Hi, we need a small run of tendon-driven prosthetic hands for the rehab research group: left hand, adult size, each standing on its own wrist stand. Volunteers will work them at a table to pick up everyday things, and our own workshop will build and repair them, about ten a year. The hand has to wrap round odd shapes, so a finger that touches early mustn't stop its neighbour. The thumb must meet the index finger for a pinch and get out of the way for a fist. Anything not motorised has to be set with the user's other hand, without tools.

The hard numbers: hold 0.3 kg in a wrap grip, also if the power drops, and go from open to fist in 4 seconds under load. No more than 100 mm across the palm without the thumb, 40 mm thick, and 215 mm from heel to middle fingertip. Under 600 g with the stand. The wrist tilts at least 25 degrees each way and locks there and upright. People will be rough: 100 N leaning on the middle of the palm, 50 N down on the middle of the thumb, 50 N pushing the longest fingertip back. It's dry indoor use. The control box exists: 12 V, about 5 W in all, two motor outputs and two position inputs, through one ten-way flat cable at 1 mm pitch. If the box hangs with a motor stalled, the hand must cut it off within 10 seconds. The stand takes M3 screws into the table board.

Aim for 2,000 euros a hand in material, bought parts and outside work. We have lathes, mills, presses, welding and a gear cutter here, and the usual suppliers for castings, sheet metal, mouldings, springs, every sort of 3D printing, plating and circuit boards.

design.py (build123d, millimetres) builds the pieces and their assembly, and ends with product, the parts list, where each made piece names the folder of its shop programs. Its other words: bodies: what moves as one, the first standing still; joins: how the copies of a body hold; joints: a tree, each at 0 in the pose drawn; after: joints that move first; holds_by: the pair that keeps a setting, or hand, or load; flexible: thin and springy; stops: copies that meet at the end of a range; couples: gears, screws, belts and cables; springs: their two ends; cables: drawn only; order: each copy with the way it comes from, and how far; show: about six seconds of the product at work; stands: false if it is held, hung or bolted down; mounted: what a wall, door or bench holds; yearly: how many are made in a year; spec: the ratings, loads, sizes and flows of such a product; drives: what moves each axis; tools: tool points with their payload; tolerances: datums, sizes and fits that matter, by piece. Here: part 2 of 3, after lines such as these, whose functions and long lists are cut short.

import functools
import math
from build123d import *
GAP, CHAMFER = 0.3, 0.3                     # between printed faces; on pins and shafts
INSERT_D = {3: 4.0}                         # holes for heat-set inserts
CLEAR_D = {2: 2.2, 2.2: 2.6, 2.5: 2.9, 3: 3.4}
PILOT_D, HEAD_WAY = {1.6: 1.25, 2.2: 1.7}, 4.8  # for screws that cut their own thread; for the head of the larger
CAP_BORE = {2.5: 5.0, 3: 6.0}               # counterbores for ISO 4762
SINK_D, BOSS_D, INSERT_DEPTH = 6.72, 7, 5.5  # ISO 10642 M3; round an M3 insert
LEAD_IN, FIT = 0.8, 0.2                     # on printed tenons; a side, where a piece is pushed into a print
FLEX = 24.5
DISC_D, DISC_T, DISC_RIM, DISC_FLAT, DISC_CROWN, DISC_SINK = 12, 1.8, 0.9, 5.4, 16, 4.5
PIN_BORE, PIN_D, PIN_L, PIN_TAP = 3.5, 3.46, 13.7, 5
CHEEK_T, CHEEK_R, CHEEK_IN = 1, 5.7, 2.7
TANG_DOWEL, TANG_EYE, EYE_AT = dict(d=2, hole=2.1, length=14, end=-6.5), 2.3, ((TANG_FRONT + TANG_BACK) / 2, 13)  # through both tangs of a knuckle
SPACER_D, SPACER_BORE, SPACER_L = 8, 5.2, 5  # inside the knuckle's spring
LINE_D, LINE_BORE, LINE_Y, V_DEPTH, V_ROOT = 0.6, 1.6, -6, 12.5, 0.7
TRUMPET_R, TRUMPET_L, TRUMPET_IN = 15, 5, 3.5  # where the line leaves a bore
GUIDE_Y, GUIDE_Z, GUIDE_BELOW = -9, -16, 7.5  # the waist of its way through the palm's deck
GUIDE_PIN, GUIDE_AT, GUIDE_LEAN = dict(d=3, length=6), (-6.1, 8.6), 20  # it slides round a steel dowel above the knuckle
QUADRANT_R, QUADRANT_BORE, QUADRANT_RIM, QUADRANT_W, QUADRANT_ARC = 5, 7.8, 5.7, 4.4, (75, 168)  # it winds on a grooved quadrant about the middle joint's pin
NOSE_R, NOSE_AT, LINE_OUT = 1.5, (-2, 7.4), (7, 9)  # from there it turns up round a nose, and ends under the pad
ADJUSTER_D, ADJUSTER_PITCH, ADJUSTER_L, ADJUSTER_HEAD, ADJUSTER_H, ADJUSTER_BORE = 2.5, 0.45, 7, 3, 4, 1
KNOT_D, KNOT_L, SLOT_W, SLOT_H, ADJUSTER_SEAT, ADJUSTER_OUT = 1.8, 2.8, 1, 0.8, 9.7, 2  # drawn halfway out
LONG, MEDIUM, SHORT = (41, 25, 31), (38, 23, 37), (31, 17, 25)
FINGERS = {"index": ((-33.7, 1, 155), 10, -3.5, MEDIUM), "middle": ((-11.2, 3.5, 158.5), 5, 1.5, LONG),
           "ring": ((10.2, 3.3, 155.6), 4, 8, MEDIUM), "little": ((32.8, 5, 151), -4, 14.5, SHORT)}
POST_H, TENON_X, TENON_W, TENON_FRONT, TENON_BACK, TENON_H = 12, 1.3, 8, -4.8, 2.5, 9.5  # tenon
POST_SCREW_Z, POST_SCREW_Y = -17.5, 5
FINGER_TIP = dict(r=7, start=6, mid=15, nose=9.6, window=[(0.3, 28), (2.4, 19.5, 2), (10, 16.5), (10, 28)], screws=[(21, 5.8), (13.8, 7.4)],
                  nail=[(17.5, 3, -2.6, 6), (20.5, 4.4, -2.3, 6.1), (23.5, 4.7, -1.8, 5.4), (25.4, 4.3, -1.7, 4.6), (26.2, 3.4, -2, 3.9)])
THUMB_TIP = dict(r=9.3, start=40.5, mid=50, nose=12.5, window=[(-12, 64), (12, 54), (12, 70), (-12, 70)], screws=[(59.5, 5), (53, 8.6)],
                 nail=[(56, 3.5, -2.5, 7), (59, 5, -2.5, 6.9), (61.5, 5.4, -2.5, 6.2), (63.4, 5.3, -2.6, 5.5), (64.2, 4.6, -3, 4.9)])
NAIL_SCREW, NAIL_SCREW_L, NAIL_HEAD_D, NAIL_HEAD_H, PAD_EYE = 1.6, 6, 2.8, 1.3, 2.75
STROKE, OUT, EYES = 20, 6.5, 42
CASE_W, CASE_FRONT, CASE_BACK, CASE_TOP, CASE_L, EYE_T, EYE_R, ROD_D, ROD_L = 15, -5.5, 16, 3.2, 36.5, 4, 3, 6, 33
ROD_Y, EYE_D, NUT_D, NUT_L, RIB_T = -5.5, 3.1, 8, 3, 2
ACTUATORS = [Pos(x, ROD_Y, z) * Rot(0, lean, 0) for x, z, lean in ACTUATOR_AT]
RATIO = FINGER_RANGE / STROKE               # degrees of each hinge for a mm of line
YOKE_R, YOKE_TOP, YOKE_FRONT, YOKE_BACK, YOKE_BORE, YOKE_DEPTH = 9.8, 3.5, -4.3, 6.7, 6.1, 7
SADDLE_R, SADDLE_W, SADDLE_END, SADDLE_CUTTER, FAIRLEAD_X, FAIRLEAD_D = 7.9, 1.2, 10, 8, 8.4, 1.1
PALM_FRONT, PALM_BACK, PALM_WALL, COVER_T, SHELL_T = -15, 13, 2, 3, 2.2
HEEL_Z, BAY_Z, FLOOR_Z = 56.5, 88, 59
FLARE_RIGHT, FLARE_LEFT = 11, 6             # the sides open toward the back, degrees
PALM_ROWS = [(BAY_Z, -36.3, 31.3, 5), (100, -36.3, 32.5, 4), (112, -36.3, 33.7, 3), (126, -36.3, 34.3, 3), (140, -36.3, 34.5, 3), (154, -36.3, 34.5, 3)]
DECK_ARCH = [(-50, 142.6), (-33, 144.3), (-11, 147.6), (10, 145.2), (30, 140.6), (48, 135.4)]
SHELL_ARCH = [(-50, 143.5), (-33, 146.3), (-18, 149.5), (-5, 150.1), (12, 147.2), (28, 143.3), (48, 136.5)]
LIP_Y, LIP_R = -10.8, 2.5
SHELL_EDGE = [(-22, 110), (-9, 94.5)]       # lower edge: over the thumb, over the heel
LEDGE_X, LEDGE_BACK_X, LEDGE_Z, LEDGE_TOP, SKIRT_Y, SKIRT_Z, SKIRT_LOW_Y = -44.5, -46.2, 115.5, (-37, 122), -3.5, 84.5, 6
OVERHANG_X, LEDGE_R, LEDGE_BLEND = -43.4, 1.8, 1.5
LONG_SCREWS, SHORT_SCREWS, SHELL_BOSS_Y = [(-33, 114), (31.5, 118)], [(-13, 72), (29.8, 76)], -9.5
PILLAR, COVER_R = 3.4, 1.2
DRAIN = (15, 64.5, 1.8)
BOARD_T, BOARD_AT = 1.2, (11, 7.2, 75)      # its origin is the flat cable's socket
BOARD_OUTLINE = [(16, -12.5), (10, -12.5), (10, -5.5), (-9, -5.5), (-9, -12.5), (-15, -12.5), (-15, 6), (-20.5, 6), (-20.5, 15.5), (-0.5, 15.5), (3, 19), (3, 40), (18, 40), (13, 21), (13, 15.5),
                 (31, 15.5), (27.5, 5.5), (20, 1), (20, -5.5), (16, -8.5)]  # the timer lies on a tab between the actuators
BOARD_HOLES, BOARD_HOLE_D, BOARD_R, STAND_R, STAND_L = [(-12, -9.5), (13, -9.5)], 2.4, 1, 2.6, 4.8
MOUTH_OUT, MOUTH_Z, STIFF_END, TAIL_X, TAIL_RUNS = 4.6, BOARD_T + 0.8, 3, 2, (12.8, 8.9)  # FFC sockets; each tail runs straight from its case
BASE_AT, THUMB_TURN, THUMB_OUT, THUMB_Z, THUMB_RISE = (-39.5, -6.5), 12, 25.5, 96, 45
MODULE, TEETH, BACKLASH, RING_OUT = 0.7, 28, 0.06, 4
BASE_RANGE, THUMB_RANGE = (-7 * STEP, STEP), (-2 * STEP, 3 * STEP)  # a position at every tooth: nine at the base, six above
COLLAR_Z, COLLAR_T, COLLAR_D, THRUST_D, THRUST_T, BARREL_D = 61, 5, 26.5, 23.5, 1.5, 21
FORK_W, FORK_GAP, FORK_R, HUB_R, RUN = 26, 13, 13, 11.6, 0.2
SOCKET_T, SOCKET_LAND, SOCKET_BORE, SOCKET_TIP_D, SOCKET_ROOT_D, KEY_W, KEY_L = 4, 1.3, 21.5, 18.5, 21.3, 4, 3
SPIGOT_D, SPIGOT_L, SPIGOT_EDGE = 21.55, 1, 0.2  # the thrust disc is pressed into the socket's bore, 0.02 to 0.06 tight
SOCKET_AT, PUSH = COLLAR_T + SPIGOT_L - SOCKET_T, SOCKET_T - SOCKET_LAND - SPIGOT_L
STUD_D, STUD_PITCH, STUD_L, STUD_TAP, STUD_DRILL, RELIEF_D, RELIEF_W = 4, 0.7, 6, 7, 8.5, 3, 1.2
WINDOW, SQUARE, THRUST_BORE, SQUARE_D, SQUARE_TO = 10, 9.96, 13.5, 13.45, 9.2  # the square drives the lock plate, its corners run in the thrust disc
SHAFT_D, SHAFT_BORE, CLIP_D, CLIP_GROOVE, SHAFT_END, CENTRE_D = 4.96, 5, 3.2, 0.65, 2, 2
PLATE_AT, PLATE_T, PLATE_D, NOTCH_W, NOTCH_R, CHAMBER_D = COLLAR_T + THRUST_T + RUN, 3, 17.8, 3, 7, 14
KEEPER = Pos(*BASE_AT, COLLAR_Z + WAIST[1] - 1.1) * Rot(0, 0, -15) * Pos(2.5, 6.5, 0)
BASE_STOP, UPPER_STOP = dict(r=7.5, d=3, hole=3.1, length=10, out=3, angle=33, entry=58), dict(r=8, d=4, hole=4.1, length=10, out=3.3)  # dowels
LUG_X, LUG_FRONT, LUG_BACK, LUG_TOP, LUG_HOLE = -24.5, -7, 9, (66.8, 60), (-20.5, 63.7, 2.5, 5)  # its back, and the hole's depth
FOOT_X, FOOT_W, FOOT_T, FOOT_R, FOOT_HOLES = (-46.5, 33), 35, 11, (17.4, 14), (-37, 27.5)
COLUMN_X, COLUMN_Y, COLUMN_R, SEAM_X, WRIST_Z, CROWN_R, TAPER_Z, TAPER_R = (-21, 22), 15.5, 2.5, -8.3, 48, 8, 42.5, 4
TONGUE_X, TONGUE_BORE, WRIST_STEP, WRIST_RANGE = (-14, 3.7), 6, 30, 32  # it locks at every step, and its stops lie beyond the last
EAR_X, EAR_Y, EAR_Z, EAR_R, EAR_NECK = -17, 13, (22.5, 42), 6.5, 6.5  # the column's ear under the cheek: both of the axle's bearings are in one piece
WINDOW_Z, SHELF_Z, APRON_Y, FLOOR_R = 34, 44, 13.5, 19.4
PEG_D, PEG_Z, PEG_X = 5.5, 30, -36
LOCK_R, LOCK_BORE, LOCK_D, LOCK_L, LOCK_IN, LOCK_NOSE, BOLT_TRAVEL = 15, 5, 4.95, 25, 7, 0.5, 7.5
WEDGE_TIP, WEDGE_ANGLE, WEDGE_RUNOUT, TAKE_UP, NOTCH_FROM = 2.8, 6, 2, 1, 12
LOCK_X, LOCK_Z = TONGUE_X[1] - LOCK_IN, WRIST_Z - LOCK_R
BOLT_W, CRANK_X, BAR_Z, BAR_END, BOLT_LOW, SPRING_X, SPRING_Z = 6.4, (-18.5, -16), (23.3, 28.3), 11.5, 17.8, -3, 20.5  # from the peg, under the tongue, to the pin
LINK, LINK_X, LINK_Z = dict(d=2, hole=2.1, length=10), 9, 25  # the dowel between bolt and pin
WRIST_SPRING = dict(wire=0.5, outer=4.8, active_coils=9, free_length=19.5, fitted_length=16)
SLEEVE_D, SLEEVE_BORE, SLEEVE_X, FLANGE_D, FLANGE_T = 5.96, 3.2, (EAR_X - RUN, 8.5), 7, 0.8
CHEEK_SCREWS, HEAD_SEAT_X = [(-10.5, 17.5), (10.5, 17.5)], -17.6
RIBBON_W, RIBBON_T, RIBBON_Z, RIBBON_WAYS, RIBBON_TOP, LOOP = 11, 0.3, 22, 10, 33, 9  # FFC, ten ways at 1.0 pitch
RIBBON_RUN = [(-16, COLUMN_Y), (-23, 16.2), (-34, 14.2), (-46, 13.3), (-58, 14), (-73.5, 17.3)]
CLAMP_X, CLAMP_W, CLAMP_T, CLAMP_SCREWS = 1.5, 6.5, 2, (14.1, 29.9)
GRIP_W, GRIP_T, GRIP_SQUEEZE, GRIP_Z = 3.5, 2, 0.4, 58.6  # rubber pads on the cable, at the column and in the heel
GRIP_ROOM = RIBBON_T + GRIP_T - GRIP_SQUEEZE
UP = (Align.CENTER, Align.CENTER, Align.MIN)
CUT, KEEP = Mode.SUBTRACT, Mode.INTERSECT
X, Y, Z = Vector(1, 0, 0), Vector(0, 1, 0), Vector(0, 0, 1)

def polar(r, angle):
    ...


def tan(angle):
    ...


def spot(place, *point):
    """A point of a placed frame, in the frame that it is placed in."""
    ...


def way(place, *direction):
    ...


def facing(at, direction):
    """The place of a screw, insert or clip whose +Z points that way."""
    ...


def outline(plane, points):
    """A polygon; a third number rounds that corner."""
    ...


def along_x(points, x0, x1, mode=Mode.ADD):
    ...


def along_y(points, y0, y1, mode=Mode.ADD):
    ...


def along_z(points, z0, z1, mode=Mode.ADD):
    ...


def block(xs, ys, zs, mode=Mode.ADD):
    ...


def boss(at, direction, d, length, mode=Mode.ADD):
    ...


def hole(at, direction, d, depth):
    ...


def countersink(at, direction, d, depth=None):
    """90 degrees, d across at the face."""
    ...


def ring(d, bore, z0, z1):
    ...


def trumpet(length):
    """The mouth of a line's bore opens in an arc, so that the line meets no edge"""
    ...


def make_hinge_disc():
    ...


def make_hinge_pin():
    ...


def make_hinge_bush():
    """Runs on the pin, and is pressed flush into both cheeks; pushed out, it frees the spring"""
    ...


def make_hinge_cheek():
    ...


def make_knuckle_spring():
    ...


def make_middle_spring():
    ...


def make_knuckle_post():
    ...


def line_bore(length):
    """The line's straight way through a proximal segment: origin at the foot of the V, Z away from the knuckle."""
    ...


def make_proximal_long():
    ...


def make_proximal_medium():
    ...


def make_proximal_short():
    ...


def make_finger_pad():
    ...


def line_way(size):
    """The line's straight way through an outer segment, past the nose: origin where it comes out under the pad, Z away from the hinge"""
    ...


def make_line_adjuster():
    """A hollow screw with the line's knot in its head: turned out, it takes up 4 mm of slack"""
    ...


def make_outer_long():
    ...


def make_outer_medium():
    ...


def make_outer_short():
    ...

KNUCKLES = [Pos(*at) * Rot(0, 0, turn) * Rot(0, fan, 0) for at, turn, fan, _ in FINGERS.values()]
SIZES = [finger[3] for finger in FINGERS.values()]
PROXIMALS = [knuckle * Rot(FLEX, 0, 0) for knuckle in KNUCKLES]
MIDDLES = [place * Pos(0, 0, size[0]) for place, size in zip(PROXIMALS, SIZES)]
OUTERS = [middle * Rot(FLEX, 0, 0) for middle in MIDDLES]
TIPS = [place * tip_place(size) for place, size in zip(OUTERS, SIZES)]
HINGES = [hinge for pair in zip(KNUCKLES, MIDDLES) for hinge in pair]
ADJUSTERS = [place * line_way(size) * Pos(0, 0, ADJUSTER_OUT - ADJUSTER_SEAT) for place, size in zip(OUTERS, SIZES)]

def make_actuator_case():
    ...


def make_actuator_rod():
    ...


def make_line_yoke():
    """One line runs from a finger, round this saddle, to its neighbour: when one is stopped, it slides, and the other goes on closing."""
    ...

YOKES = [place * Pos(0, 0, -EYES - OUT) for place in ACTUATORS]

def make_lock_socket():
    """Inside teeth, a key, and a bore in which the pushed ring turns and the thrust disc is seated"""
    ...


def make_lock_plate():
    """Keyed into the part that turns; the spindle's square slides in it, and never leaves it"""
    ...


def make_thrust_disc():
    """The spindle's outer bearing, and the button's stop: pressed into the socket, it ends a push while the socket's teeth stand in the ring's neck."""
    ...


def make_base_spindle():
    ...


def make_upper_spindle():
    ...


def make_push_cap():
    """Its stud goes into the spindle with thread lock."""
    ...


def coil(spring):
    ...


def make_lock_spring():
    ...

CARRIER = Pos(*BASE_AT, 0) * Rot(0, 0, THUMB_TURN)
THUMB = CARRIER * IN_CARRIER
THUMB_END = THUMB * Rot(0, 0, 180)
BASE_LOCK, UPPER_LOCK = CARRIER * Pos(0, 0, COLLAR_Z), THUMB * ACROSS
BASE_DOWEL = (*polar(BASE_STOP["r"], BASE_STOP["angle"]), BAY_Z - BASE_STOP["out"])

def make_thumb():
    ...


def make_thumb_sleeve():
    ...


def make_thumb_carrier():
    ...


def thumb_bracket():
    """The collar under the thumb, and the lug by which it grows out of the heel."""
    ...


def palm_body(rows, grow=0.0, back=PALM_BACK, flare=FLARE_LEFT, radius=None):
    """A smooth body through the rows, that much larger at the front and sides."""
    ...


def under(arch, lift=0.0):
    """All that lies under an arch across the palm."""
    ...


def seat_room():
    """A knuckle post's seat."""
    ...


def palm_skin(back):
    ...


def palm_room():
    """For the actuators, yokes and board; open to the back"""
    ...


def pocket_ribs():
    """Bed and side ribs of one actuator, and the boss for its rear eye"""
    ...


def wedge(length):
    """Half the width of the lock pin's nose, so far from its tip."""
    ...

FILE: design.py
def tongue():
    """Turns in the wrist column; the lock pin enters one of three tapered notches in its side, which are open to its rim."""
    deep = TAKE_UP + GAP
    with BuildPart() as notch:
        along_z([(LOCK_X + run, side * wedge(run)) for run, side in ((-deep, -1), (LOCK_IN + 1, -1), (LOCK_IN + 1, 1), (-deep, 1))], -FLOOR_R - 1, -NOTCH_FROM)
    with BuildPart() as blade:
        block(TONGUE_X, (PALM_FRONT, PALM_BACK), (WRIST_Z, HEEL_Z + 0.5))
        boss((TONGUE_X[0], 0, WRIST_Z), X, 2 * CROWN_R, TONGUE_X[1] - TONGUE_X[0])
        with BuildSketch(Plane.YZ.offset(SEAM_X + GAP)):
            with Locations((0, WRIST_Z)):
                Circle(FLOOR_R - GAP)
                Rectangle(2 * APRON_Y, FLOOR_R, align=(Align.CENTER, Align.MAX), mode=KEEP)
        extrude(amount=TONGUE_X[1] - SEAM_X - GAP)
        for angle in (-WRIST_STEP, 0, WRIST_STEP):
            add(notch.part.moved(Pos(0, 0, WRIST_Z) * Rot(angle, 0, 0)), mode=CUT)
    return blade.part


BOARD = Pos(*BOARD_AT) * Plane(x_dir=-X, z_dir=Y, origin=(0, 0, 0)).location
BOARD_SCREWS = [spot(BOARD, x, y, 0) for x, y in BOARD_HOLES]
TAILS = [place * Pos(TAIL_X, BOARD_AT[1] + MOUTH_Z - ROD_Y, -CASE_L) for place in ACTUATORS]


def make_palm_body():
    with BuildPart() as palm:
        add(palm_skin(PALM_BACK))
        along_z([(OVERHANG_X, PALM_FRONT + 2, 5), (-30, PALM_FRONT + 0.5), (-30, PALM_BACK), (OVERHANG_X, PALM_BACK)], BAY_Z, SHELL_EDGE[0][1] - GAP)
        add(thumb_bracket())
        add(palm_room(), mode=CUT)
        add(tongue())
        hole((TONGUE_X[0], 0, WRIST_Z), X, TONGUE_BORE, TONGUE_X[1] - TONGUE_X[0])
        hole((LUG_HOLE[0], LUG_FRONT - 1, LUG_HOLE[1] + GAP), (0, LUG_BACK - LUG_FRONT, LUG_TOP[1] - LUG_TOP[0]), *LUG_HOLE[2:])
        # Actuator pockets
        for place in ACTUATORS:
            add(pocket_ribs().moved(place))
            hole(spot(place, 0, -EYE_T / 2, 0), Y, 2 * EYE_R + 1.4, 25)
            hole(spot(place, 0, -EYE_T / 2, 0), -Y, INSERT_D[3], INSERT_DEPTH)
        # Sockets for the knuckle posts, with their screws and the lines' guides
        for knuckle in KNUCKLES:
            with Locations(knuckle):
                block((TENON_X - TENON_W / 2 - FIT, TENON_X + TENON_W / 2 + FIT), (TENON_FRONT - FIT, TENON_BACK), (-POST_H - TENON_H - 2, 0), CUT)
                hole((TENON_X, TENON_BACK, POST_SCREW_Z), Y, CLEAR_D[2.5], 15)
                hole((TENON_X, POST_SCREW_Y, POST_SCREW_Z), Y, CAP_BORE[2.5], 15)
                for direction, length in ((Z, TRUMPET_L), (-Z, GUIDE_BELOW)):
                    add(trumpet(length).moved(facing((0, GUIDE_Y, GUIDE_Z), direction)), mode=CUT)
        # Pillars for the cover and the shell, posts for the board
        px, pz = LONG_SCREWS[1]
        wall, seat = PALM_ROWS[2][2] - PALM_WALL / 2, BOSS_D / 2 + GAP + 1.4
        along_z([(px - PILLAR, SHELL_BOSS_Y), *((wall + (v - PALM_FRONT) * tan(FLARE_RIGHT), v) for v in (SHELL_BOSS_Y, PALM_BACK)), (px - PILLAR, PALM_BACK)], pz - PILLAR, pz + PILLAR)
        block((px - seat, px + 0.5), (PALM_FRONT + 1, SHELL_BOSS_Y + 1.5), (pz - seat, pz + seat))
        for px, pz in LONG_SCREWS:
            hole((px, SHELL_BOSS_Y, pz), -Y, BOSS_D + 2 * GAP, 10)
            hole((px, SHELL_BOSS_Y, pz), Y, CLEAR_D[3], 30)
        for px, pz in SHORT_SCREWS:
            boss((px, PALM_BACK, pz), -Y, BOSS_D, INSERT_DEPTH + PALM_WALL)
            hole((px, PALM_BACK, pz), -Y, INSERT_D[3], INSERT_DEPTH + 0.5)
        for at in BOARD_SCREWS:
            along_y([(at.X - STAND_R, FLOOR_Z - 0.5), (at.X + STAND_R, FLOOR_Z - 0.5), *((at.X + u, at.Z + STAND_R, STAND_R - 0.1) for u in (STAND_R, -STAND_R))], at.Y - STAND_L, at.Y)
            hole(at, -Y, PILOT_D[2.2], 6)
        sill, inner = GRIP_Z + GRIP_W / 2 + LEAD_IN, PALM_BACK - PALM_WALL  # what the cover presses the cable on
        along_x([(PALM_BACK, FLOOR_Z - 0.5), (PALM_BACK, sill, LEAD_IN), (inner, sill, LEAD_IN), (inner, FLOOR_Z - 0.5)], BOARD_AT[0] - RIBBON_W / 2, BOARD_AT[0] + RIBBON_W / 2)
        hole((DRAIN[0], PALM_FRONT - 1, DRAIN[1]), Y, DRAIN[2], 5)
        # The thumb's upper bearing with its keeper screw, and the hole for its stop dowel
        hole((*BASE_AT, BAY_Z), Z, SHAFT_BORE, SHELL_EDGE[0][1] - BAY_Z)
        with Locations(KEEPER):
            hole((0, 0, 0), -Y, PILOT_D[2.2], 10)
            hole((0, 0, 0), Y, HEAD_WAY, 25)
        hole(spot(CARRIER, *BASE_DOWEL), Z, BASE_STOP["hole"], BASE_STOP["length"])
    return palm.part


def make_palm_shell():
    (ax, high), (bx, low), back, front = *SHELL_EDGE, PALM_BACK + COVER_T, PALM_FRONT - GAP - SHELL_T
    with BuildPart() as skin:
        add(palm_body(PALM_ROWS, GAP + SHELL_T, back, radius=4))
        add(under(SHELL_ARCH), mode=KEEP)
        fillet(skin.edges().filter_by(lambda e: e.bounding_box().min.Z > 135 and e.center().Y < back - 1), LIP_R)
    with BuildPart() as ledge:
        along_z([(LEDGE_X, front, LEDGE_R), (-34, front), (-34, PALM_BACK), (LEDGE_BACK_X, PALM_BACK, LEDGE_R)], SKIRT_Z, 130)
        slope = (LEDGE_TOP[1] - LEDGE_Z) / (LEDGE_TOP[0] - LEDGE_X)
        split(bisect_by=Plane((LEDGE_X, 0, LEDGE_Z), z_dir=(-slope, 0, 1)), keep=Keep.BOTTOM)
        fillet([e for e in ledge.faces().sort_by(Axis.Z)[-1].edges() if e.center().X < -35], LEDGE_BLEND)
    with BuildPart() as inside:
        add(palm_body(PALM_ROWS, GAP, back + 1, radius=2))
        add(under(DECK_ARCH, GAP), mode=KEEP)
    with BuildPart() as crown:
        block((-49, 47), (LIP_Y, 20), (125, 160))
        add(under(DECK_ARCH, -GAP), mode=CUT)
    with BuildPart() as shell:
        add(skin.part)
        add(ledge.part)
        add(inside.part, mode=CUT)
        add(crown.part, mode=CUT)
        along_y([(OVERHANG_X - GAP, 80), (OVERHANG_X - GAP, high), (ax, high), (bx, low), (50, low), (50, 80)], -20, 20, CUT)
        along_x([(-20, 80), (-20, high), (SKIRT_Y, high), (SKIRT_Y, BAY_Z), (SKIRT_LOW_Y, BAY_Z), (SKIRT_LOW_Y, 80)], -50, -40, CUT)
        for knuckle in KNUCKLES:
            add(seat_room().moved(knuckle), mode=CUT)
        for x, z in LONG_SCREWS:
            boss((x, SHELL_BOSS_Y, z), -Y, BOSS_D, SHELL_BOSS_Y - PALM_FRONT + 0.5)
            hole((x, SHELL_BOSS_Y, z), -Y, INSERT_D[3], INSERT_DEPTH)
    return shell.part


def make_back_cover():
    """Its pads keep the actuators from lifting out of their pockets; it grips the flat cable where that leaves the heel"""
    back = PALM_BACK + COVER_T
    with BuildPart() as cover:
        add(palm_skin(back))
        outer = cover.faces().filter_by(Plane.XZ).sort_by(Axis.Y)[-1]
        fillet([e for e in outer.edges() if e.bounding_box().max.Z < BAY_Z + GAP], COVER_R)
        split(bisect_by=Plane.XZ.offset(-PALM_BACK), keep=Keep.BOTTOM)
        for place in ACTUATORS:
            with Locations(place):
                block((-4, 4), (CASE_BACK + 0.4, PALM_BACK + 1 - ROD_Y), (-CASE_L + 6, -CASE_TOP - 5))
        for x, z in LONG_SCREWS + SHORT_SCREWS:
            hole((x, back, z), -Y, CLEAR_D[3], COVER_T)
            countersink((x, back, z), -Y, SINK_D)
        x, half = BOARD_AT[0], RIBBON_W / 2 + 1
        block((x - half, x + half), (PALM_BACK, PALM_BACK + GRIP_ROOM), (HEEL_Z, GRIP_Z + GRIP_W), CUT)
        hole(KEEPER.position, way(KEEPER, 0, 1, 0), HEAD_WAY, 25)
    return cover.part


def make_junction_board():
    """Parts the ten ways into the actuators' two tails, with a relay, capacitors and a filter for each, and cuts the motors off after five seconds"""
    with BuildPart() as board:
        with BuildSketch():
            add(outline(Plane.XY, [(*corner, BOARD_R) for corner in BOARD_OUTLINE[::-1]]))
            with Locations(*BOARD_HOLES):
                Circle(BOARD_HOLE_D / 2, mode=CUT)
        extrude(amount=BOARD_T)
    return board.part


# ---------------------------------------------------------------- wrist column
def gable(half, shoulder, crown):
    """A cheek's outline, tapered toward the axle so that the heel can swing."""
    foot = Vector(half, shoulder - WRIST_Z)
    y, z = polar(crown, math.degrees(math.atan2(foot.Y, foot.X) + math.acos(crown / foot.length)))
    with BuildSketch(Plane.YZ) as side:
        with BuildLine():
            Polyline((y, WRIST_Z + z), (half, shoulder), (half, FOOT_T), (-half, FOOT_T), (-half, shoulder), (-y, WRIST_Z + z))
            ThreePointArc((-y, WRIST_Z + z), (0, WRIST_Z + crown), (y, WRIST_Z + z))
        make_face()
    return side.sketch


def column_body():
    """Both cheeks and what lies between."""
    with BuildPart() as column:
        extrude(gable(COLUMN_Y, TAPER_Z, CROWN_R).moved(Pos(COLUMN_X[0], 0, 0)), COLUMN_X[1] - COLUMN_X[0], dir=X)
        fillet(column.edges().filter_by(Axis.X).filter_by_position(Axis.Z, TAPER_Z - GAP, TAPER_Z + GAP), TAPER_R)
        fillet([e for face in column.faces().filter_by(Axis.X) for e in face.edges() if e.center().Z > FOOT_T + 1], COLUMN_R)
    return column.part


def ear(grow=0.0):
    """The column's left bearing, with a neck between the cheek's screws; that much larger, its room in the cheek"""
    with BuildPart() as lug:
        extrude(gable(EAR_Y + grow, EAR_Z[1] + grow, EAR_R + grow).moved(Pos(EAR_X - grow, 0, 0)), SEAM_X - EAR_X + grow, dir=X)
        for side in (1, -1):
            block(COLUMN_X, (side * (EAR_NECK + grow), side * COLUMN_Y), (FOOT_T, EAR_Z[0] - grow), CUT)
    return lug.part


def swing_room():
    """What the tongue sweeps in ear and cheek: the ear's shelf stops it at both ends of the wrist's swing."""
    inner, corner = TONGUE_X[0] - GAP, Vector(*polar(GAP - PALM_FRONT, -WRIST_RANGE))
    flank = [corner, corner + Vector(*polar(2 * COLUMN_Y, 90 - WRIST_RANGE))]
    with BuildPart() as room:
        along_x([(0, WRIST_Z), *((side * p.X, WRIST_Z + p.Y) for side in (1, -1) for p in flank[::side])], inner, SEAM_X)
        boss((inner, 0, WRIST_Z), X, 2 * (CROWN_R + GAP), SEAM_X - inner)
        along_y([(inner, SHELF_Z), (SEAM_X - 2.5, SHELF_Z), (SEAM_X, SHELF_Z - 2.5), (SEAM_X, 60), (inner, 60)], -20, 20)
    return room.part


BOLT_WAY = (-BOLT_W / 2 - FIT, BOLT_W / 2 + FIT)


def make_wrist_column():
    right = TONGUE_X[1] + GAP
    with BuildPart() as column:
        add(column_body())
        block((-30, SEAM_X), (-20, 20), (0, 60), CUT)
        block((SEAM_X, right), (-20, 20), (WINDOW_Z, 60), CUT)
        hole((SEAM_X, 0, WRIST_Z), X, 2 * FLOOR_R, right - SEAM_X)
        add(ear())
        add(swing_room(), mode=CUT)
        # Ways for the bolt, its spring, the lock pin and the dowel between them, and the sleeve's seats
        block((EAR_X, right), BOLT_WAY, (BOLT_LOW - FIT, LOCK_Z + LOCK_BORE / 2 + GAP), CUT)
        block((right, SPRING_X + BOLT_TRAVEL + GAP), BOLT_WAY, (BOLT_LOW - FIT, BAR_Z[0]), CUT)
        block((right, BAR_END + BOLT_TRAVEL), BOLT_WAY, (BAR_Z[0] - FIT, BAR_Z[1] + FIT), CUT)
        block((right, BAR_END + BOLT_TRAVEL), (-LINK["d"] / 2 - GAP, LINK["d"] / 2 + GAP), (BAR_Z[1], LOCK_Z), CUT)
        hole((SPRING_X, 0, SPRING_Z), X, WRIST_SPRING["outer"] + 2 * GAP, WRIST_SPRING["fitted_length"])
        hole((right, 0, LOCK_Z), X, LOCK_BORE, COLUMN_X[1] - right)
        hole((EAR_X, 0, WRIST_Z), X, TONGUE_BORE, SLEEVE_X[1] - EAR_X)
        hole((SLEEVE_X[1], 0, WRIST_Z), X, INSERT_D[3], 7)
        for y, z in CHEEK_SCREWS:
            hole((SEAM_X, y, z), X, INSERT_D[3], 7.5)
        for z in CLAMP_SCREWS:
            hole((CLAMP_X, COLUMN_Y, z), -Y, PILOT_D[2.2], 6.5)
        (left, end), half = FOOT_X, FOOT_W / 2
        with BuildPart() as foot:
            along_z([(left, -half, FOOT_R[0]), (end, -half, FOOT_R[1]), (end, half, FOOT_R[1]), (left, half, FOOT_R[0])], 0, FOOT_T)
            fillet(foot.edges().group_by(Axis.Z)[-1], 0.8)
        for x in FOOT_HOLES:
            hole((x, 0, 0), Z, CLEAR_D[3], FOOT_T)
    return column.part


def make_wrist_cheek():
    """A cap over the column's ear: it guides the peg and keeps the bolt in, and carries no bearing."""
    with BuildPart() as cheek:
        add(column_body())
        block((SEAM_X, 30), (-20, 20), (0, 60), CUT)
        split(bisect_by=Plane.XY.offset(FOOT_T + FIT), keep=Keep.TOP)
        add(swing_room(), mode=CUT)
        add(ear(GAP), mode=CUT)
        hole((COLUMN_X[0], 0, PEG_Z), X, PEG_D + 2 * FIT, 20)
        block((CRANK_X[0] - TAKE_UP, SEAM_X), BOLT_WAY, (BOLT_LOW - FIT, PEG_Z + PEG_D / 2 + LEAD_IN), CUT)
        hole((EAR_X, 0, WRIST_Z), -X, FLANGE_D + 2 * GAP, 5)
        for y, z in CHEEK_SCREWS:
            hole((HEAD_SEAT_X, y, z), X, CLEAR_D[3], 20)
            hole((HEAD_SEAT_X, y, z), -X, CAP_BORE[3], 5)
    return cheek.part


def make_wrist_bolt():
    """A push on the peg draws the lock pin out of the tongue."""
    (left, right), top = CRANK_X, PEG_Z + PEG_D / 2 + GAP
    with BuildPart() as bolt:
        boss((PEG_X, 0, PEG_Z), X, PEG_D, left - PEG_X)
        chamfer(bolt.edges().group_by(Axis.X)[0], 0.4)
        # The bar under the tongue, the spring's spigot and the dowel's hole
        along_y([(left, top), (right, top), (right, BAR_Z[1]), (BAR_END, BAR_Z[1]), (BAR_END, BAR_Z[0]), (SPRING_X, BAR_Z[0]), (SPRING_X, BOLT_LOW), (left, BOLT_LOW)], -BOLT_W / 2, BOLT_W / 2)
        boss((SPRING_X, 0, SPRING_Z), X, 3.2, 3)
        hole((LINK_X, 0, LINK_Z), Z, LINK["hole"], LINK["length"])
    return bolt.part


def wedge_flank():
    """From the pin's tip, a flat that runs out in an arc: along the pin, across it."""
    length = LOCK_IN + TAKE_UP
    end = Vector(length, wedge(length))
    with BuildLine() as flank:
        flat = Line((-1, wedge(-1)), end)
        JernArc(end, flat % 1, WEDGE_RUNOUT, 90 - WEDGE_ANGLE)
    return flank.line


def make_wrist_pin():
    """Its nose is at the origin"""
    with BuildPart() as pin:
        Cylinder(LOCK_D / 2, LOCK_L, align=UP)
        chamfer(pin.edges().filter_by(GeomType.CIRCLE), LOCK_NOSE)
        hole((-LOCK_D, 0, LINK_X - LOCK_X), X, LINK["d"], 2 * LOCK_D)
        with BuildSketch(Plane.ZY):
            with BuildLine():
                flank = Wire(add(wedge_flank()).edges())
                Polyline(flank @ 1, (-1, (flank @ 1).Y), flank @ 0)
            make_face()
            mirror(about=Plane.XZ)
        extrude(amount=LOCK_D, both=True, mode=CUT)
    return pin.part


def make_wrist_spring():
    return coil(WRIST_SPRING)


def make_wrist_sleeve():
    """The wrist's axle, borne by the column and its ear"""
    length = SLEEVE_X[1] - SLEEVE_X[0]
    with BuildPart() as sleeve:
        Cylinder(SLEEVE_D / 2, length, align=UP)
        chamfer(sleeve.edges().group_by(Axis.Z)[-1], CHAMFER)
        boss((0, 0, 0), -Z, FLANGE_D, FLANGE_T)
        hole((0, 0, -FLANGE_T), Z, SLEEVE_BORE, FLANGE_T + length)
    return sleeve.part


def make_flat_cable():
    """The end that lies outside, on its way to the receiver; its fold behind the column is drawn as one layer"""
    x, half = BOARD_AT[0], RIBBON_W / 2
    with BuildPart() as cable:
        with BuildSketch(Plane.XY.offset(RIBBON_Z - half)):
            with BuildLine():
                near, far = (Spline(*[(u, v + t) for u, v in RIBBON_RUN], tangents=((-1, 0), (-1, 0.28))) for t in (0, RIBBON_T))
                Line(near @ 0, far @ 0)
                Line(near @ 1, far @ 1)
            make_face()
        extrude(amount=RIBBON_W, dir=Z)
        along_y([(RIBBON_RUN[0][0], RIBBON_Z - half), (x - half, RIBBON_Z - half), (x + half, RIBBON_Z + half), (x + half, RIBBON_TOP), (x - half, RIBBON_TOP),
                 (x - half, RIBBON_Z + half), (RIBBON_RUN[0][0], RIBBON_Z + half)], COLUMN_Y, COLUMN_Y + RIBBON_T)
    return cable.part


def make_cable_clamp():
    """Takes the pull of the flat cable"""
    y, half, (low, high) = COLUMN_Y + GRIP_ROOM, CLAMP_W / 2, CLAMP_SCREWS
    with BuildPart() as clamp:
        along_y([(CLAMP_X + u * half, z, 2) for u, z in ((-1, low - 3), (1, low - 3), (1, high + 3), (-1, high + 3))], COLUMN_Y, y + CLAMP_T)
        block((CLAMP_X - half, CLAMP_X + half), (COLUMN_Y, y), (RIBBON_Z - RIBBON_W / 2 - 0.2, RIBBON_Z + RIBBON_W / 2 + 0.2), CUT)
        for z in CLAMP_SCREWS:
            hole((CLAMP_X, COLUMN_Y, z), Y, CLEAR_D[2.2], 5)
    return clamp.part


# ---------------------------------------------------------------- standard parts
def screw(d, length, head_d, head_h, key, kind="cap"):
    """Origin under the head (countersunk: at its top), the shank toward -Z; key: the hexagon socket, or 0 for a cross recess."""
    with BuildPart() as bolt:
        top = 0 if kind == "countersunk" else head_h
        if kind == "countersunk":
            Cone(d / 2, head_d / 2, head_h, align=(Align.CENTER, Align.CENTER, Align.MAX))
        else:
            Cylinder(head_d / 2, head_h, align=UP)
            fillet(bolt.edges().group_by(Axis.Z)[-1], head_h * (0.1 if kind == "cap" else 0.6))
        boss((0, 0, 0), -Z, d, length)
        chamfer(bolt.edges().group_by(Axis.Z)[0], d / 9)
        with BuildSketch(Plane.XY.offset(top)):
            if key:
                RegularPolygon(key / 2, 6, major_radius=False)
            else:
                Rectangle(head_d * 0.55, head_d * 0.14)
                Rectangle(head_d * 0.14, head_d * 0.55)
        extrude(amount=-0.55 * head_h, mode=CUT)
    return bolt.part


def make_cable_pad():
    with BuildPart() as grip:
        Box(RIBBON_W, GRIP_T, GRIP_W, align=(Align.CENTER, Align.MIN, Align.CENTER))
    return grip.part


def make_clip():
    with BuildPart() as clip:
        add(ring(7, CLIP_D, 0, 0.6))
        along_z([(0, -1.35), (4, -1.5), (4, 1.5), (0, 1.35)], 0, 0.6, CUT)
    return clip.part


def dowel(stop):
    with BuildPart() as pin:
        Cylinder(stop["d"] / 2, stop["length"], align=UP)
        chamfer(pin.edges().filter_by(GeomType.CIRCLE), stop["d"] / 10)
    return pin.part


# ---------------------------------------------------------------- assembly
if __name__ == "__main__":
    disc, pin, bush, cheek = make_hinge_disc(), make_hinge_pin(), make_hinge_bush(), make_hinge_cheek()
    knuckle_spring, middle_spring, adjuster, guide_pin, tang_dowel = make_knuckle_spring(), make_middle_spring(), make_line_adjuster(), dowel(GUIDE_PIN), dowel(TANG_DOWEL)

    socket, thrust_disc, lock_plate, locks = make_lock_socket(), make_thrust_disc(), make_lock_plate(), (BASE_LOCK, UPPER_LOCK)
    post, proximal_medium, outer_medium, finger_pad = make_knuckle_post(), make_proximal_medium(), make_outer_medium(), make_finger_pad()
    case, rod, yoke, cap, lock_spring, cable_pad = make_actuator_case(), make_actuator_rod(), make_line_yoke(), make_push_cap(), make_lock_spring(), make_cable_pad()
    disc_screw, nail_screw, post_screw = screw(2, 6, 4.48, 1.24, 1.3, "countersunk"), screw(NAIL_SCREW, NAIL_SCREW_L, NAIL_HEAD_D, NAIL_HEAD_H, 0, "pan"), screw(2.5, 6, 4.5, 2.5, 2)
    eye_screw, yoke_screw = screw(3, 8, 5.5, 3, 2.5), screw(3, 12, 5.7, 1.65, 2, "pan")
    shell_screw, cover_screw = (screw(3, length, SINK_D, 1.86, 2, "countersunk") for length in (30, 8))
    cheek_screw, board_screw, small_screw = screw(3, 14, 5.5, 3, 2.5), *(screw(2.2, length, 4.2, 1.8, 0, "pan") for length in (6.5, 9.5))
    spacer, insert = ring(SPACER_D, SPACER_BORE, 0, SPACER_L), ring(INSERT_D[3], 3, -4, 0)
    sides, cover_y, flexed = (-1, 1), PALM_BACK + COVER_T, Rot(FLEX, 0, 0)
    assembly = Compound(children=[
        make_wrist_column(),  # Wrist column-1
        make_wrist_cheek(),  # Wrist cheek-1
        make_wrist_bolt(),  # Wrist bolt-1
        Pos(LOCK_X, 0, LOCK_Z) * Rot(0, 90, 0) * make_wrist_pin(),  # Wrist pin-1
        Pos(LINK_X, 0, LINK_Z) * dowel(LINK),  # Link dowel-1
        facing((SPRING_X, 0, SPRING_Z), X) * make_wrist_spring(),  # Wrist spring-1
        facing((SLEEVE_X[0], 0, WRIST_Z), X) * make_wrist_sleeve(),  # Wrist sleeve-1
        facing((SLEEVE_X[0] - FLANGE_T, 0, WRIST_Z), -X) * screw(3, 30, 5.5, 3, 2.5),  # Wrist screw, thread lock-1
        *[facing((HEAD_SEAT_X, y, z), -X) * cheek_screw for y, z in CHEEK_SCREWS],  # Cheek screw
        *[facing(at, -X) * insert for at in [*((SEAM_X, y, z) for y, z in CHEEK_SCREWS), (SLEEVE_X[1], 0, WRIST_Z)]],  # Insert
        make_flat_cable(),  # Flat cable-1
        make_cable_clamp(),  # Cable clamp-1
        Pos(CLAMP_X, COLUMN_Y + RIBBON_T, RIBBON_Z) * Rot(0, 90, 0) * cable_pad,  # Cable pad-1
        Pos(BOARD_AT[0], PALM_BACK + RIBBON_T, GRIP_Z) * cable_pad,  # Cable pad-2
        *[facing((CLAMP_X, COLUMN_Y + GRIP_ROOM + CLAMP_T, z), Y) * small_screw for z in CLAMP_SCREWS],  # Small screw
        make_palm_body(),  # Palm body-1
        make_palm_shell(),  # Palm shell-1
        make_back_cover(),  # Back cover-1
        *[facing(spot(place, 0, -EYE_T / 2, 0), Y) * insert for place in ACTUATORS],  # Insert
        *[facing((x, PALM_BACK, z), Y) * insert for x, z in SHORT_SCREWS],  # Insert
        *[facing((x, SHELL_BOSS_Y, z), Y) * insert for x, z in LONG_SCREWS],  # Insert
        *[facing((x, cover_y, z), Y) * shell_screw for x, z in LONG_SCREWS],  # Shell screw
        *[facing((x, cover_y, z), Y) * cover_screw for x, z in SHORT_SCREWS],  # Cover screw
        BOARD * make_junction_board(),  # Junction board-1
        *[facing(at + Y * BOARD_T, Y) * board_screw for at in BOARD_SCREWS],  # Board screw
        *[place * case for place in ACTUATORS],  # Actuator case
        *[place * facing((0, EYE_T / 2, 0), Y) * eye_screw for place in ACTUATORS],  # Eye screw, thread lock
        *[place * rod for place in YOKES],  # Actuator rod
        *[place * yoke for place in YOKES],  # Line yoke
        *[place * facing((0, YOKE_FRONT, 0), -Y) * yoke_screw for place in YOKES],  # Yoke screw, thread lock
        *[place * post for place in KNUCKLES],  # Knuckle post
        *[place * facing((TENON_X, POST_SCREW_Y, POST_SCREW_Z), Y) * post_screw for place in KNUCKLES],  # Post screw
        *[place * proximal_medium for place in PROXIMALS[::2]],  # Finger proximal medium
        PROXIMALS[1] * make_proximal_long(),  # Finger proximal long-1
        PROXIMALS[3] * make_proximal_short(),  # Finger proximal short-1
        *[place * outer_medium for place in OUTERS[::2]],  # Finger outer medium
        OUTERS[1] * make_outer_long(),  # Finger outer long-1
        OUTERS[3] * make_outer_short(),  # Finger outer short-1
        *[place * facing((-GUIDE_PIN["length"] / 2, *GUIDE_AT), X) * guide_pin for place in PROXIMALS],  # Guide pin
        *[place * facing((TANG_DOWEL["end"], *EYE_AT), X) * tang_dowel for place in PROXIMALS],  # Tang dowel
        *[place * adjuster for place in ADJUSTERS],  # Line adjuster
        *[place * finger_pad for place in TIPS],  # Finger pad
        *[place * facing((0, seat, z), Y) * nail_screw for place in TIPS for z, seat in FINGER_TIP["screws"]],  # Nail screw
        *[hinge * flexed * Plane.YZ.offset(x).location * cheek for hinge in HINGES for x in (-CHEEK_IN - CHEEK_T, CHEEK_IN)],  # Hinge cheek
        *[hinge * facing((0, 0, 0), X) * bush for hinge in HINGES],  # Hinge bush
        *[hinge * facing((-SPACER_L / 2, 0, 0), X) * spacer for hinge in KNUCKLES],  # Spring spacer
        *[hinge * knuckle_spring for hinge in KNUCKLES],  # Knuckle spring
        *[hinge * middle_spring for hinge in MIDDLES],  # Middle spring
        *[hinge * facing((0, 0, 0), X) * pin for hinge in HINGES],  # Hinge pin
        *[hinge * facing((side * PIN_L / 2, 0, 0), side * X) * disc for hinge in HINGES for side in sides],  # Hinge disc
        *[hinge * facing((side * (PIN_L / 2 + DISC_T), 0, 0), side * X) * disc_screw for hinge in HINGES for side in sides],  # Disc screw, thread lock
        KEEPER * facing((0, 0, 0), Y) * small_screw,  # Small screw-3
        *[lock * Pos(0, 0, SOCKET_AT) * socket for lock in locks],  # Lock socket
        *[lock * Pos(0, 0, COLLAR_T) * thrust_disc for lock in locks],  # Thrust disc
        CARRIER * make_thumb_carrier(),  # Thumb carrier-1
        THUMB * make_thumb(),  # Thumb-1
        THUMB_END * make_thumb_sleeve(),  # Thumb sleeve-1
        *[THUMB_END * facing((0, seat, z), Y) * nail_screw for z, seat in THUMB_TIP["screws"]],  # Nail screw
        BASE_LOCK * make_base_spindle(),  # Base spindle-1
        UPPER_LOCK * make_upper_spindle(),  # Upper spindle-1
        *[lock * Pos(0, 0, PLATE_AT) * lock_plate for lock in locks],  # Lock plate
        *[lock * facing((0, 0, -RING_OUT), -Z) * cap for lock in locks],  # Push cap
        *[lock * Pos(0, 0, SQUARE_TO) * lock_spring for lock in locks],  # Lock spring
        UPPER_LOCK * Pos(0, 0, FORK_W) * make_clip(),  # Clip-1
        CARRIER * Pos(*BASE_DOWEL) * dowel(BASE_STOP),  # Base stop dowel-1
        THUMB * facing((FORK_W / 2, 0, -UPPER_STOP["r"]), -X) * dowel(UPPER_STOP),  # Upper stop dowel-1
    ])


# ---------------------------------------------------------------- product
def xyz(v):
    return [round(c, 3) for c in v]


def copies(name, *numbers):
    return [f"{name}-{n}" for n in numbers]


def made(folder, material="PA12", finish="#f1d9b5 plastic", **more):
    return {"folder": folder, "material": material, "finish": finish, **more}


def put(names, side, travel, **more):
    return {"put": [names] if isinstance(names, str) else names, "from": xyz(side), "travel": travel, **more}


def group(name, *steps):
    return {"group": name, "steps": list(steps)}


def adjuster_thread(male, place, length):
    return {"male": male, "d": ADJUSTER_D, "pitch": ADJUSTER_PITCH, "from": xyz(place.position), "to": xyz(spot(place, 0, 0, -length))}


def hinge_spring(h):
    return f"{('Knuckle', 'Middle')[h % 2]} spring-{h // 2 + 1}"


def between_cheeks(h):
    return [hinge_spring(h)] if h % 2 else [f"Spring spacer-{h // 2 + 1}", hinge_spring(h)]


def cartridge(h):
    """What hinge h fixes to its upper part."""
    return [*copies("Hinge cheek", 2 * h + 1, 2 * h + 2), f"Hinge bush-{h + 1}", *between_cheeks(h)]


def pivot(h):
    """Pin, discs and screws float in lugs and bush; they are counted with the lower part"""
    return [f"Hinge pin-{h + 1}", *copies("Hinge disc", 2 * h + 1, 2 * h + 2), *copies("Disc screw, thread lock", 2 * h + 1, 2 * h + 2)]


def cartridge_steps(h):
    axis = way(HINGES[h], 1, 0, 0)
    return [group(f"hinge {h + 1}", {"put": [f"Hinge cheek-{2 * h + 1}"]}, *(put(name, axis, 10) for name in (f"Hinge bush-{h + 1}", *between_cheeks(h), f"Hinge cheek-{2 * h + 2}"))),
            put(f"@hinge {h + 1}", way(HINGES[h] * Rot(FLEX, 0, 0), 0, 0, -1), 20)]


def pivot_steps(h):
    axis = way(HINGES[h], 1, 0, 0)
    return [put(f"Hinge pin-{h + 1}", axis, 20), *(put(f"{name}-{2 * h + k}", axis * side, 10) for k, side in ((1, -1), (2, 1)) for name in ("Hinge disc", "Disc screw, thread lock"))]


def finger_steps(i, name):
    """A finger is finished aside with its post: in place, its neighbours would hide the discs' screws."""
    nail, up = way(TIPS[i], 0, 1, 0), way(KNUCKLES[i], 0, 0, 1)
    return [group(f"{name} finger",
                  {"put": [f"Knuckle post-{i + 1}"]},
                  group(f"{name} proximal", {"put": [PROXIMAL_COPIES[i]]}, put(f"Guide pin-{i + 1}", way(PROXIMALS[i] * Rot(GUIDE_LEAN, 0, 0), 0, 0, -1), 20),
                        *cartridge_steps(2 * i), put(f"Tang dowel-{i + 1}", way(PROXIMALS[i], 1, 0, 0), 20)),
                  put(f"@{name} proximal", up, 20), *pivot_steps(2 * i),
                  group(f"{name} outer", {"put": [OUTER_COPIES[i]]}, put(f"Line adjuster-{i + 1}", way(ADJUSTERS[i], 0, 0, 1), 25), *cartridge_steps(2 * i + 1)),
                  put(f"@{name} outer", way(MIDDLES[i], 0, 0, 1), 20), *pivot_steps(2 * i + 1),
                  put(f"Finger pad-{i + 1}", way(TIPS[i], 0, 0, 1), 25), put(copies("Nail screw", 2 * i + 1, 2 * i + 2), nail, 10)),
            put(f"@{name} finger", up, 12), put(f"Post screw-{i + 1}", way(KNUCKLES[i], 0, 1, 0), 20)]


def actuator_steps(k):
    n = k + 1
    return [group(f"actuator {n}", {"put": [f"Actuator case-{n}", f"Actuator rod-{n}"]}, put(f"Line yoke-{n}", way(YOKES[k], 0, 0, -1), 12), put(f"Yoke screw, thread lock-{n}", -Y, 15)),
            put(f"@actuator {n}", Y, 30), put(f"Eye screw, thread lock-{n}", Y, 25)]


def button_steps(name, n, lock, spindle_copy, top):
    out = way(lock, 0, 0, -1)
    return [group(name, {"put": [spindle_copy]}, put(f"Push cap-{n}", out, 8), put(f"Lock spring-{n}", -out, top)), put(f"@{name}", out, top + 4)]


def socket_steps(n, lock, out):
    """The socket, with the thrust disc pressed in up to its flange, comes in from the side and drops into its pocket, just before the spindle that centres it."""
    return [group(f"socket {n}", {"put": [f"Lock socket-{n}"]}, put(f"Thrust disc-{n}", way(lock, 0, 0, 1), 5)),
            {"put": [f"@socket {n}"], "path": [xyz(way(lock, 0, 0, PLATE_AT - SOCKET_AT)), xyz(out * 40)]}]


def line_run(i):
    """From the top of the yoke to the knot in the adjuster: body, point, heading."""
    name, yoke, waist = NAMES[i], YOKES[i // 2], spot(KNUCKLES[i], 0, GUIDE_Y, GUIDE_Z)
    start = spot(yoke, (-1, 1)[i % 2] * FAIRLEAD_X, 0, YOKE_TOP)
    up = (waist - start).normalized()
    behind = lambda place, centre, lean: place * Pos(0, *centre) * Rot(-lean, 0, 0) * Pos(0, NOSE_R + LINE_D / 2, 0)
    wound = [OUTERS[i] * Rot(-angle, 0, 0) * Pos(0, -QUADRANT_R - LINE_D / 2, 0) for angle in (FLEX, 50)]
    stations = [("palm", KNUCKLES[i] * Pos(0, GUIDE_Y, GUIDE_Z)),
                *((f"{name} proximal", place) for place in (behind(PROXIMALS[i], GUIDE_AT, FLEX), behind(PROXIMALS[i], GUIDE_AT, 0), PROXIMALS[i] * line_bore(SIZES[i][0]))),
                *((f"{name} outer", place) for place in (*wound, behind(OUTERS[i], NOSE_AT, 50), behind(OUTERS[i], NOSE_AT, 0), ADJUSTERS[i] * Pos(0, 0, -ADJUSTER_L), ADJUSTERS[i] * Pos(0, 0, ADJUSTER_H - KNOT_L)))]
    return [(f"rod {i // 2 + 1}", start, up), ("palm", waist - up * GUIDE_BELOW, up), *((body, place.position, way(place, 0, 0, 1)) for body, place in stations)]


def tendon(k):
    """Braided PE fishing line, 400 N: from one fingertip, round the yoke, to the next. Its knots and spare ends are left out"""
    saddle = [YOKES[k] * Rot(0, -angle, 0) * Pos(-SADDLE_R - LINE_D / 2, 0, 0) for angle in range(0, 181, 30)]
    run = [*((body, point, -heading) for body, point, heading in line_run(2 * k)[::-1]), *((f"rod {k + 1}", place.position, way(place, 0, 0, -1)) for place in saddle), *line_run(2 * k + 1)]
    return {"d": LINE_D, "finish": "dark brown plastic", "through": [[body, xyz(point), xyz(heading)] for body, point, heading in run]}


def tail(k):
    """An actuator's flat five-way tail, 6 wide, to its socket on the board; drawn as one strand, without its slack"""
    return {"d": RIBBON_T, "finish": "#c8862c plastic", "through": [["palm", xyz(spot(TAILS[k], 0, 0, -run)), xyz(way(TAILS[k], 0, 0, -1))] for run in (0, TAIL_RUNS[k])]}


def trunk(x):
    """The flat cable goes on from the column, in a loop behind the wrist, to the board; here its ways are drawn apart"""
    mouth = spot(BOARD, 0, -MOUTH_OUT, MOUTH_Z)
    return {"d": RIBBON_T, "finish": "white plastic", "through": [
        ["stand", [x, COLUMN_Y + RIBBON_T / 2, RIBBON_TOP], [0, 0, 1]], ["stand", [x, COLUMN_Y + LOOP, WRIST_Z - 2], [0, 0, 1]],
        *(["palm", [x, PALM_BACK + RIBBON_T / 2, z], [0, 0, 1]] for z in (HEEL_Z - 1, GRIP_Z + GRIP_W / 2)),
        *(["palm", [x, *xyz(point)[1:]], [0, 0, 1]] for point in (mouth - Z * STIFF_END, mouth))]}


PROXIMAL_COPIES = ["Finger proximal medium-1", "Finger proximal long-1", "Finger proximal medium-2", "Finger proximal short-1"]
OUTER_COPIES = [name.replace("proximal", "outer") for name in PROXIMAL_COPIES]
NAMES, LENGTHS = list(FINGERS), {"long": LONG, "medium": MEDIUM, "short": SHORT}
# For each hinge: its name, the body below, the body above, the piece below, the piece above
LINKS = [link for i, name in enumerate(NAMES) for link in (
    (f"{name} knuckle", "palm", f"{name} proximal", f"Knuckle post-{i + 1}", PROXIMAL_COPIES[i]),
    (f"{name} middle joint", f"{name} proximal", f"{name} outer", PROXIMAL_COPIES[i], OUTER_COPIES[i]))]
STEEL, SHEET, WIRE, BRIGHT = "stainless steel 303", "stainless steel 304", "stainless spring steel 301", "stainless steel"
ACTUATOR = "linear actuator PQ12 pattern, 12 V 0.21 A brushed motor, 100:1, lead screw, 20 mm, with potentiometer"
SLIDES = ["index and middle slide", "ring and little slide"]
SHUT, PINCH = STROKE - OUT, 7.9  # the rods' travel to a fist, and until index and thumb meet

product = {
    "name": "Tendon-driven prosthetic hand on its wrist column",
    "yearly": 10,
    "pieces": {
        "Wrist column": made("wrist_column"), "Wrist cheek": made("wrist_cheek"), "Wrist bolt": made("wrist_bolt"), "Cable clamp": made("cable_clamp"),
        "Wrist spring": made("wrist_spring", WIRE, BRIGHT), "Wrist sleeve": made("wrist_sleeve", STEEL, BRIGHT), "Wrist pin": made("wrist_pin", STEEL, BRIGHT),
        "Palm body": made("palm_body"), "Palm shell": made("palm_shell"), "Back cover": made("back_cover"),
        "Junction board": made("junction_board", "FR4", "green plastic"), "Line yoke": made("line_yoke", "aluminium 6061-T6", "aluminium"),
        "Knuckle post": made("knuckle_post", "aluminium AlSi10Mg", "aluminium"),
        **{f"Finger proximal {name}": made(f"proximal_{name}") for name in LENGTHS},
        **{f"Finger outer {name}": made(f"outer_{name}", threads=[adjuster_thread(False, line_way(size) * Pos(0, 0, -ADJUSTER_SEAT), ADJUSTER_L + 1)]) for name, size in LENGTHS.items()},
        "Line adjuster": made("line_adjuster", "brass C360", "brass", threads=[adjuster_thread(True, Pos(), ADJUSTER_L)]),
        "Finger pad": made("finger_pad", "silicone", "#f29aa5 rubber"), "Thumb sleeve": made("thumb_sleeve", "silicone", "#7fb2cf rubber"),
        "Hinge cheek": made("hinge_cheek", SHEET, BRIGHT), "Hinge bush": made("hinge_bush", "phosphor bronze", "bronze"),
        "Hinge pin": made("hinge_pin", STEEL, BRIGHT), "Hinge disc": made("hinge_disc", STEEL, BRIGHT),
        "Knuckle spring": made("knuckle_spring", WIRE, BRIGHT, flexible=True), "Middle spring": made("middle_spring", WIRE, BRIGHT, flexible=True),
        "Thumb carrier": made("thumb_carrier"), "Thumb": made("thumb"),
        **{f"{name} spindle": made(f"{name.lower()}_spindle", STEEL, BRIGHT, threads=[{"male": False, "d": STUD_D, "pitch": STUD_PITCH, "from": [0, 0, -RING_OUT], "to": [0, 0, STUD_TAP - RING_OUT]}])
           for name in ("Base", "Upper")},
        "Push cap": made("push_cap", STEEL, "chrome", threads=[{"male": True, "d": STUD_D, "pitch": STUD_PITCH, "from": [0, 0, -RELIEF_W], "to": [0, 0, -STUD_L]}]),
        "Lock socket": made("lock_socket", SHEET, BRIGHT), "Lock plate": made("lock_plate", SHEET, BRIGHT),
        "Thrust disc": made("thrust_disc", STEEL, BRIGHT), "Lock spring": made("lock_spring", WIRE, BRIGHT),
        "Actuator case": {"bought": ACTUATOR, "finish": "black plastic", "grams": 16}, "Actuator rod": {"bought": ACTUATOR, "finish": "black plastic", "grams": 3},
        "Flat cable": {"bought": "flat flexible cable, 10 ways, 1.0 pitch, 1 A a way", "finish": "white plastic", "material": "PET", "grams": 0.6, "flexible": True},
        "Spring spacer": {"bought": "nylon spacer 5.2 x 8 x 5", "finish": "white plastic", "material": "PA6"},
        "Nail screw": {"bought": "thread-forming pan head screw 1.6 x 6", "finish": "blackened steel", "material": "stainless steel 304",
                       "threads": [{"male": True, "d": NAIL_SCREW, "pitch": -0.6, "from": [0, 0, 0], "to": [0, 0, -NAIL_SCREW_L]}]},
        "Disc screw, thread lock": {"bought": "ISO10642 M2x6", "finish": BRIGHT}, "Post screw": {"bought": "ISO4762 M2.5x6"},
        "Eye screw, thread lock": {"bought": "ISO4762 M3x8"}, "Yoke screw, thread lock": {"bought": "ISO7380 M3x12"},
        "Shell screw": {"bought": "ISO10642 M3x30", "finish": BRIGHT}, "Cover screw": {"bought": "ISO10642 M3x8", "finish": BRIGHT}, "Insert": {"bought": "INSERT M3x4"},
        "Wrist screw, thread lock": {"bought": "ISO4762 M3x30", "finish": BRIGHT}, "Cheek screw": {"bought": "ISO4762 M3x14", "finish": BRIGHT},
        "Board screw": {"bought": "TAPPING 2.2x6.5"}, "Small screw": {"bought": "TAPPING 2.2x9.5", "finish": BRIGHT},
        "Cable pad": {"bought": "self-adhesive EPDM pad 11 x 3.5 x 2", "finish": "black rubber", "material": "rubber EPDM"},
        "Clip": {"bought": "DIN6799 3.2", "finish": BRIGHT}, "Base stop dowel": {"bought": "ISO2338 3x10", "finish": BRIGHT}, "Upper stop dowel": {"bought": "ISO2338 4x10", "finish": BRIGHT},
        "Guide pin": {"bought": "ISO2338 3x6", "finish": BRIGHT}, "Link dowel": {"bought": "ISO2338 2x10", "finish": BRIGHT}, "Tang dowel": {"bought": "ISO2338 2x14", "finish": BRIGHT},
    },
    "bodies": {
        "stand": ["Wrist column-1"],
        "wrist bolt": ["Wrist bolt-1", "Link dowel-1", "Wrist pin-1"],
        "palm": ["Palm body-1", "Palm shell-1", "Back cover-1", "Junction board-1", "Lock socket-1", "Thrust disc-1", "Base stop dowel-1", "Cable pad-2",
                 *copies("Insert", *range(4, 10)), "Small screw-3", *copies("Board screw", 1, 2),
                 *(c for name in ("Shell screw", "Cover screw", "Actuator case", "Eye screw, thread lock") for c in copies(name, 1, 2)),
                 *(c for name in ("Knuckle post", "Post screw") for c in copies(name, 1, 2, 3, 4)), *(c for i in range(4) for c in pivot(2 * i))],
        **{f"rod {n}": [f"Actuator rod-{n}", f"Line yoke-{n}", f"Yoke screw, thread lock-{n}"] for n in (1, 2)},
        **{f"{name} proximal": [PROXIMAL_COPIES[i], f"Guide pin-{i + 1}", f"Tang dowel-{i + 1}", *cartridge(2 * i), *pivot(2 * i + 1)] for i, name in enumerate(NAMES)},
        **{f"{name} outer": [OUTER_COPIES[i], f"Line adjuster-{i + 1}", *cartridge(2 * i + 1), f"Finger pad-{i + 1}", *copies("Nail screw", 2 * i + 1, 2 * i + 2)] for i, name in enumerate(NAMES)},
        "base button": ["Base spindle-1", "Push cap-1"],
        "carrier": ["Thumb carrier-1", "Lock plate-1", "Lock spring-1", "Lock socket-2", "Thrust disc-2", "Upper stop dowel-1"],
        "upper button": ["Upper spindle-1", "Push cap-2", "Clip-1"],
        "thumb": ["Thumb-1", "Thumb sleeve-1", "Lock plate-2", "Lock spring-2", "Nail screw-9", "Nail screw-10"],
    },
    # Glue: epoxy in the prints, and the cable pads' own adhesive. A lock's socket and plate go in last, and cure with the waxed spindle in, which centres them.
    # Epoxy goes on the socket's outside only: the pocket wipes what is too much away from the teeth, into the open.
    "joins": [
        *([f"Hinge cheek-{2 * h + k}", *join] for h, link in enumerate(LINKS) for k in (1, 2) for join in ((link[4], "glue"), (f"Hinge bush-{h + 1}", "press"))),
        *([f"{name}-{i + 1}", PROXIMAL_COPIES[i], "glue"] for name in ("Guide pin", "Tang dowel") for i in range(4)),
        *([f"Finger pad-{i + 1}", OUTER_COPIES[i], "press"] for i in range(4)), ["Thumb sleeve-1", "Thumb-1", "press"],
        *([f"Insert-{n + 1}", host, "press"] for n, host in enumerate(["Wrist column-1"] * 3 + ["Palm body-1"] * 4 + ["Palm shell-1"] * 2)),
        ["Lock socket-1", "Palm body-1", "glue"], ["Lock plate-1", "Thumb carrier-1", "glue"],
        ["Lock socket-2", "Thumb carrier-1", "glue"], ["Lock plate-2", "Thumb-1", "glue"],
        *([f"Thrust disc-{n}", f"Lock socket-{n}", "press"] for n in (1, 2)),
        ["Base stop dowel-1", "Palm body-1", "glue"], ["Upper stop dowel-1", "Thumb carrier-1", "glue"],
        ["Link dowel-1", "Wrist pin-1", "press"], ["Link dowel-1", "Wrist bolt-1", "glue"],
        ["Cable pad-1", "Cable clamp-1", "glue"], ["Cable pad-2", "Back cover-1", "glue"],
    ],
    "tolerances": {"Thrust disc": {"features": [{"at": [SPIGOT_D / 2, 0, SPIGOT_L / 2], "size": "js7"}]},
                   "Lock socket": {"features": [{"at": [SOCKET_BORE / 2, 0, SOCKET_T - SPIGOT_L / 2], "size": "H7"}]}},
    "joints": [
        {"name": "wrist release", "type": "slide", "on": "stand", "moves": "wrist bolt", "at": [0, 0, PEG_Z], "axis": [1, 0, 0], "range": [0, BOLT_TRAVEL]},
        {"name": "wrist", "type": "hinge", "on": "stand", "moves": "palm", "at": [0, 0, WRIST_Z], "axis": [1, 0, 0], "range": [-WRIST_RANGE, WRIST_RANGE],
         "after": {"wrist release": BOLT_TRAVEL}, "holds_by": ["Wrist pin-1", "Palm body-1"]},
        *({"name": name, "type": "slide", "on": "palm", "moves": f"rod {k + 1}", "at": xyz(YOKES[k].position), "axis": xyz(way(YOKES[k], 0, 0, -1)), "range": [-OUT, SHUT],
           "after": {"base release": PUSH, "thumb base": BASE_RANGE[0]}} for k, name in enumerate(SLIDES)),
        *({"name": link[0], "type": "hinge", "on": link[1], "moves": link[2], "at": xyz(hinge.position), "axis": list(way(hinge, 1, 0, 0)), "range": [-OUT * RATIO, SHUT * RATIO]}
          for link, hinge in zip(LINKS, HINGES)),
        {"name": "base release", "type": "slide", "on": "carrier", "moves": "base button", "at": xyz(BASE_LOCK.position), "axis": [0, 0, 1], "range": [0, PUSH]},
        {"name": "thumb base", "type": "hinge", "on": "palm", "moves": "carrier", "at": [*BASE_AT, COLLAR_Z + PLATE_AT], "axis": [0, 0, 1], "range": list(BASE_RANGE),
         "after": {"base release": PUSH}, "holds_by": ["Base spindle-1", "Lock socket-1"]},
        {"name": "upper release", "type": "slide", "on": "thumb", "moves": "upper button", "at": xyz(UPPER_LOCK.position), "axis": list(way(THUMB, 1, 0, 0)), "range": [0, PUSH]},
        {"name": "thumb", "type": "hinge", "on": "carrier", "moves": "thumb", "at": xyz(THUMB.position), "axis": list(way(THUMB, -1, 0, 0)), "range": list(THUMB_RANGE),
         "after": {"upper release": PUSH}, "holds_by": ["Upper spindle-1", "Lock socket-2"]},
    ],
    # An actuator has no limit switches: the receiver ends its stroke by the potentiometer
    "stops": [
        {"joint": "wrist release", "at": 0, "between": ["Wrist pin-1", "Palm body-1"]}, {"joint": "wrist release", "at": BOLT_TRAVEL, "between": ["Wrist bolt-1", "Wrist column-1"]},
        *({"joint": "wrist", "at": side * WRIST_RANGE, "between": ["Palm body-1", "Wrist column-1"]} for side in (-1, 1)),
        *({"joint": name, "at": end, "between": [f"Actuator rod-{k + 1}", f"Actuator case-{k + 1}"]} for k, name in enumerate(SLIDES) for end in (-OUT, SHUT)),
        *({"joint": link[0], "at": -OUT * RATIO, "between": [link[4], link[3]]} for link in LINKS),
        {"joint": "base release", "at": 0, "between": ["Base spindle-1", "Small screw-3"]}, {"joint": "base release", "at": PUSH, "between": ["Base spindle-1", "Thrust disc-1"]},
        {"joint": "upper release", "at": 0, "between": ["Clip-1", "Thumb carrier-1"]}, {"joint": "upper release", "at": PUSH, "between": ["Upper spindle-1", "Thrust disc-2"]},
        *({"joint": "thumb base", "at": end, "between": ["Thumb carrier-1", "Base stop dowel-1"]} for end in BASE_RANGE),
        *({"joint": "thumb", "at": end, "between": ["Thumb-1", "Upper stop dowel-1"]} for end in THUMB_RANGE),
    ],
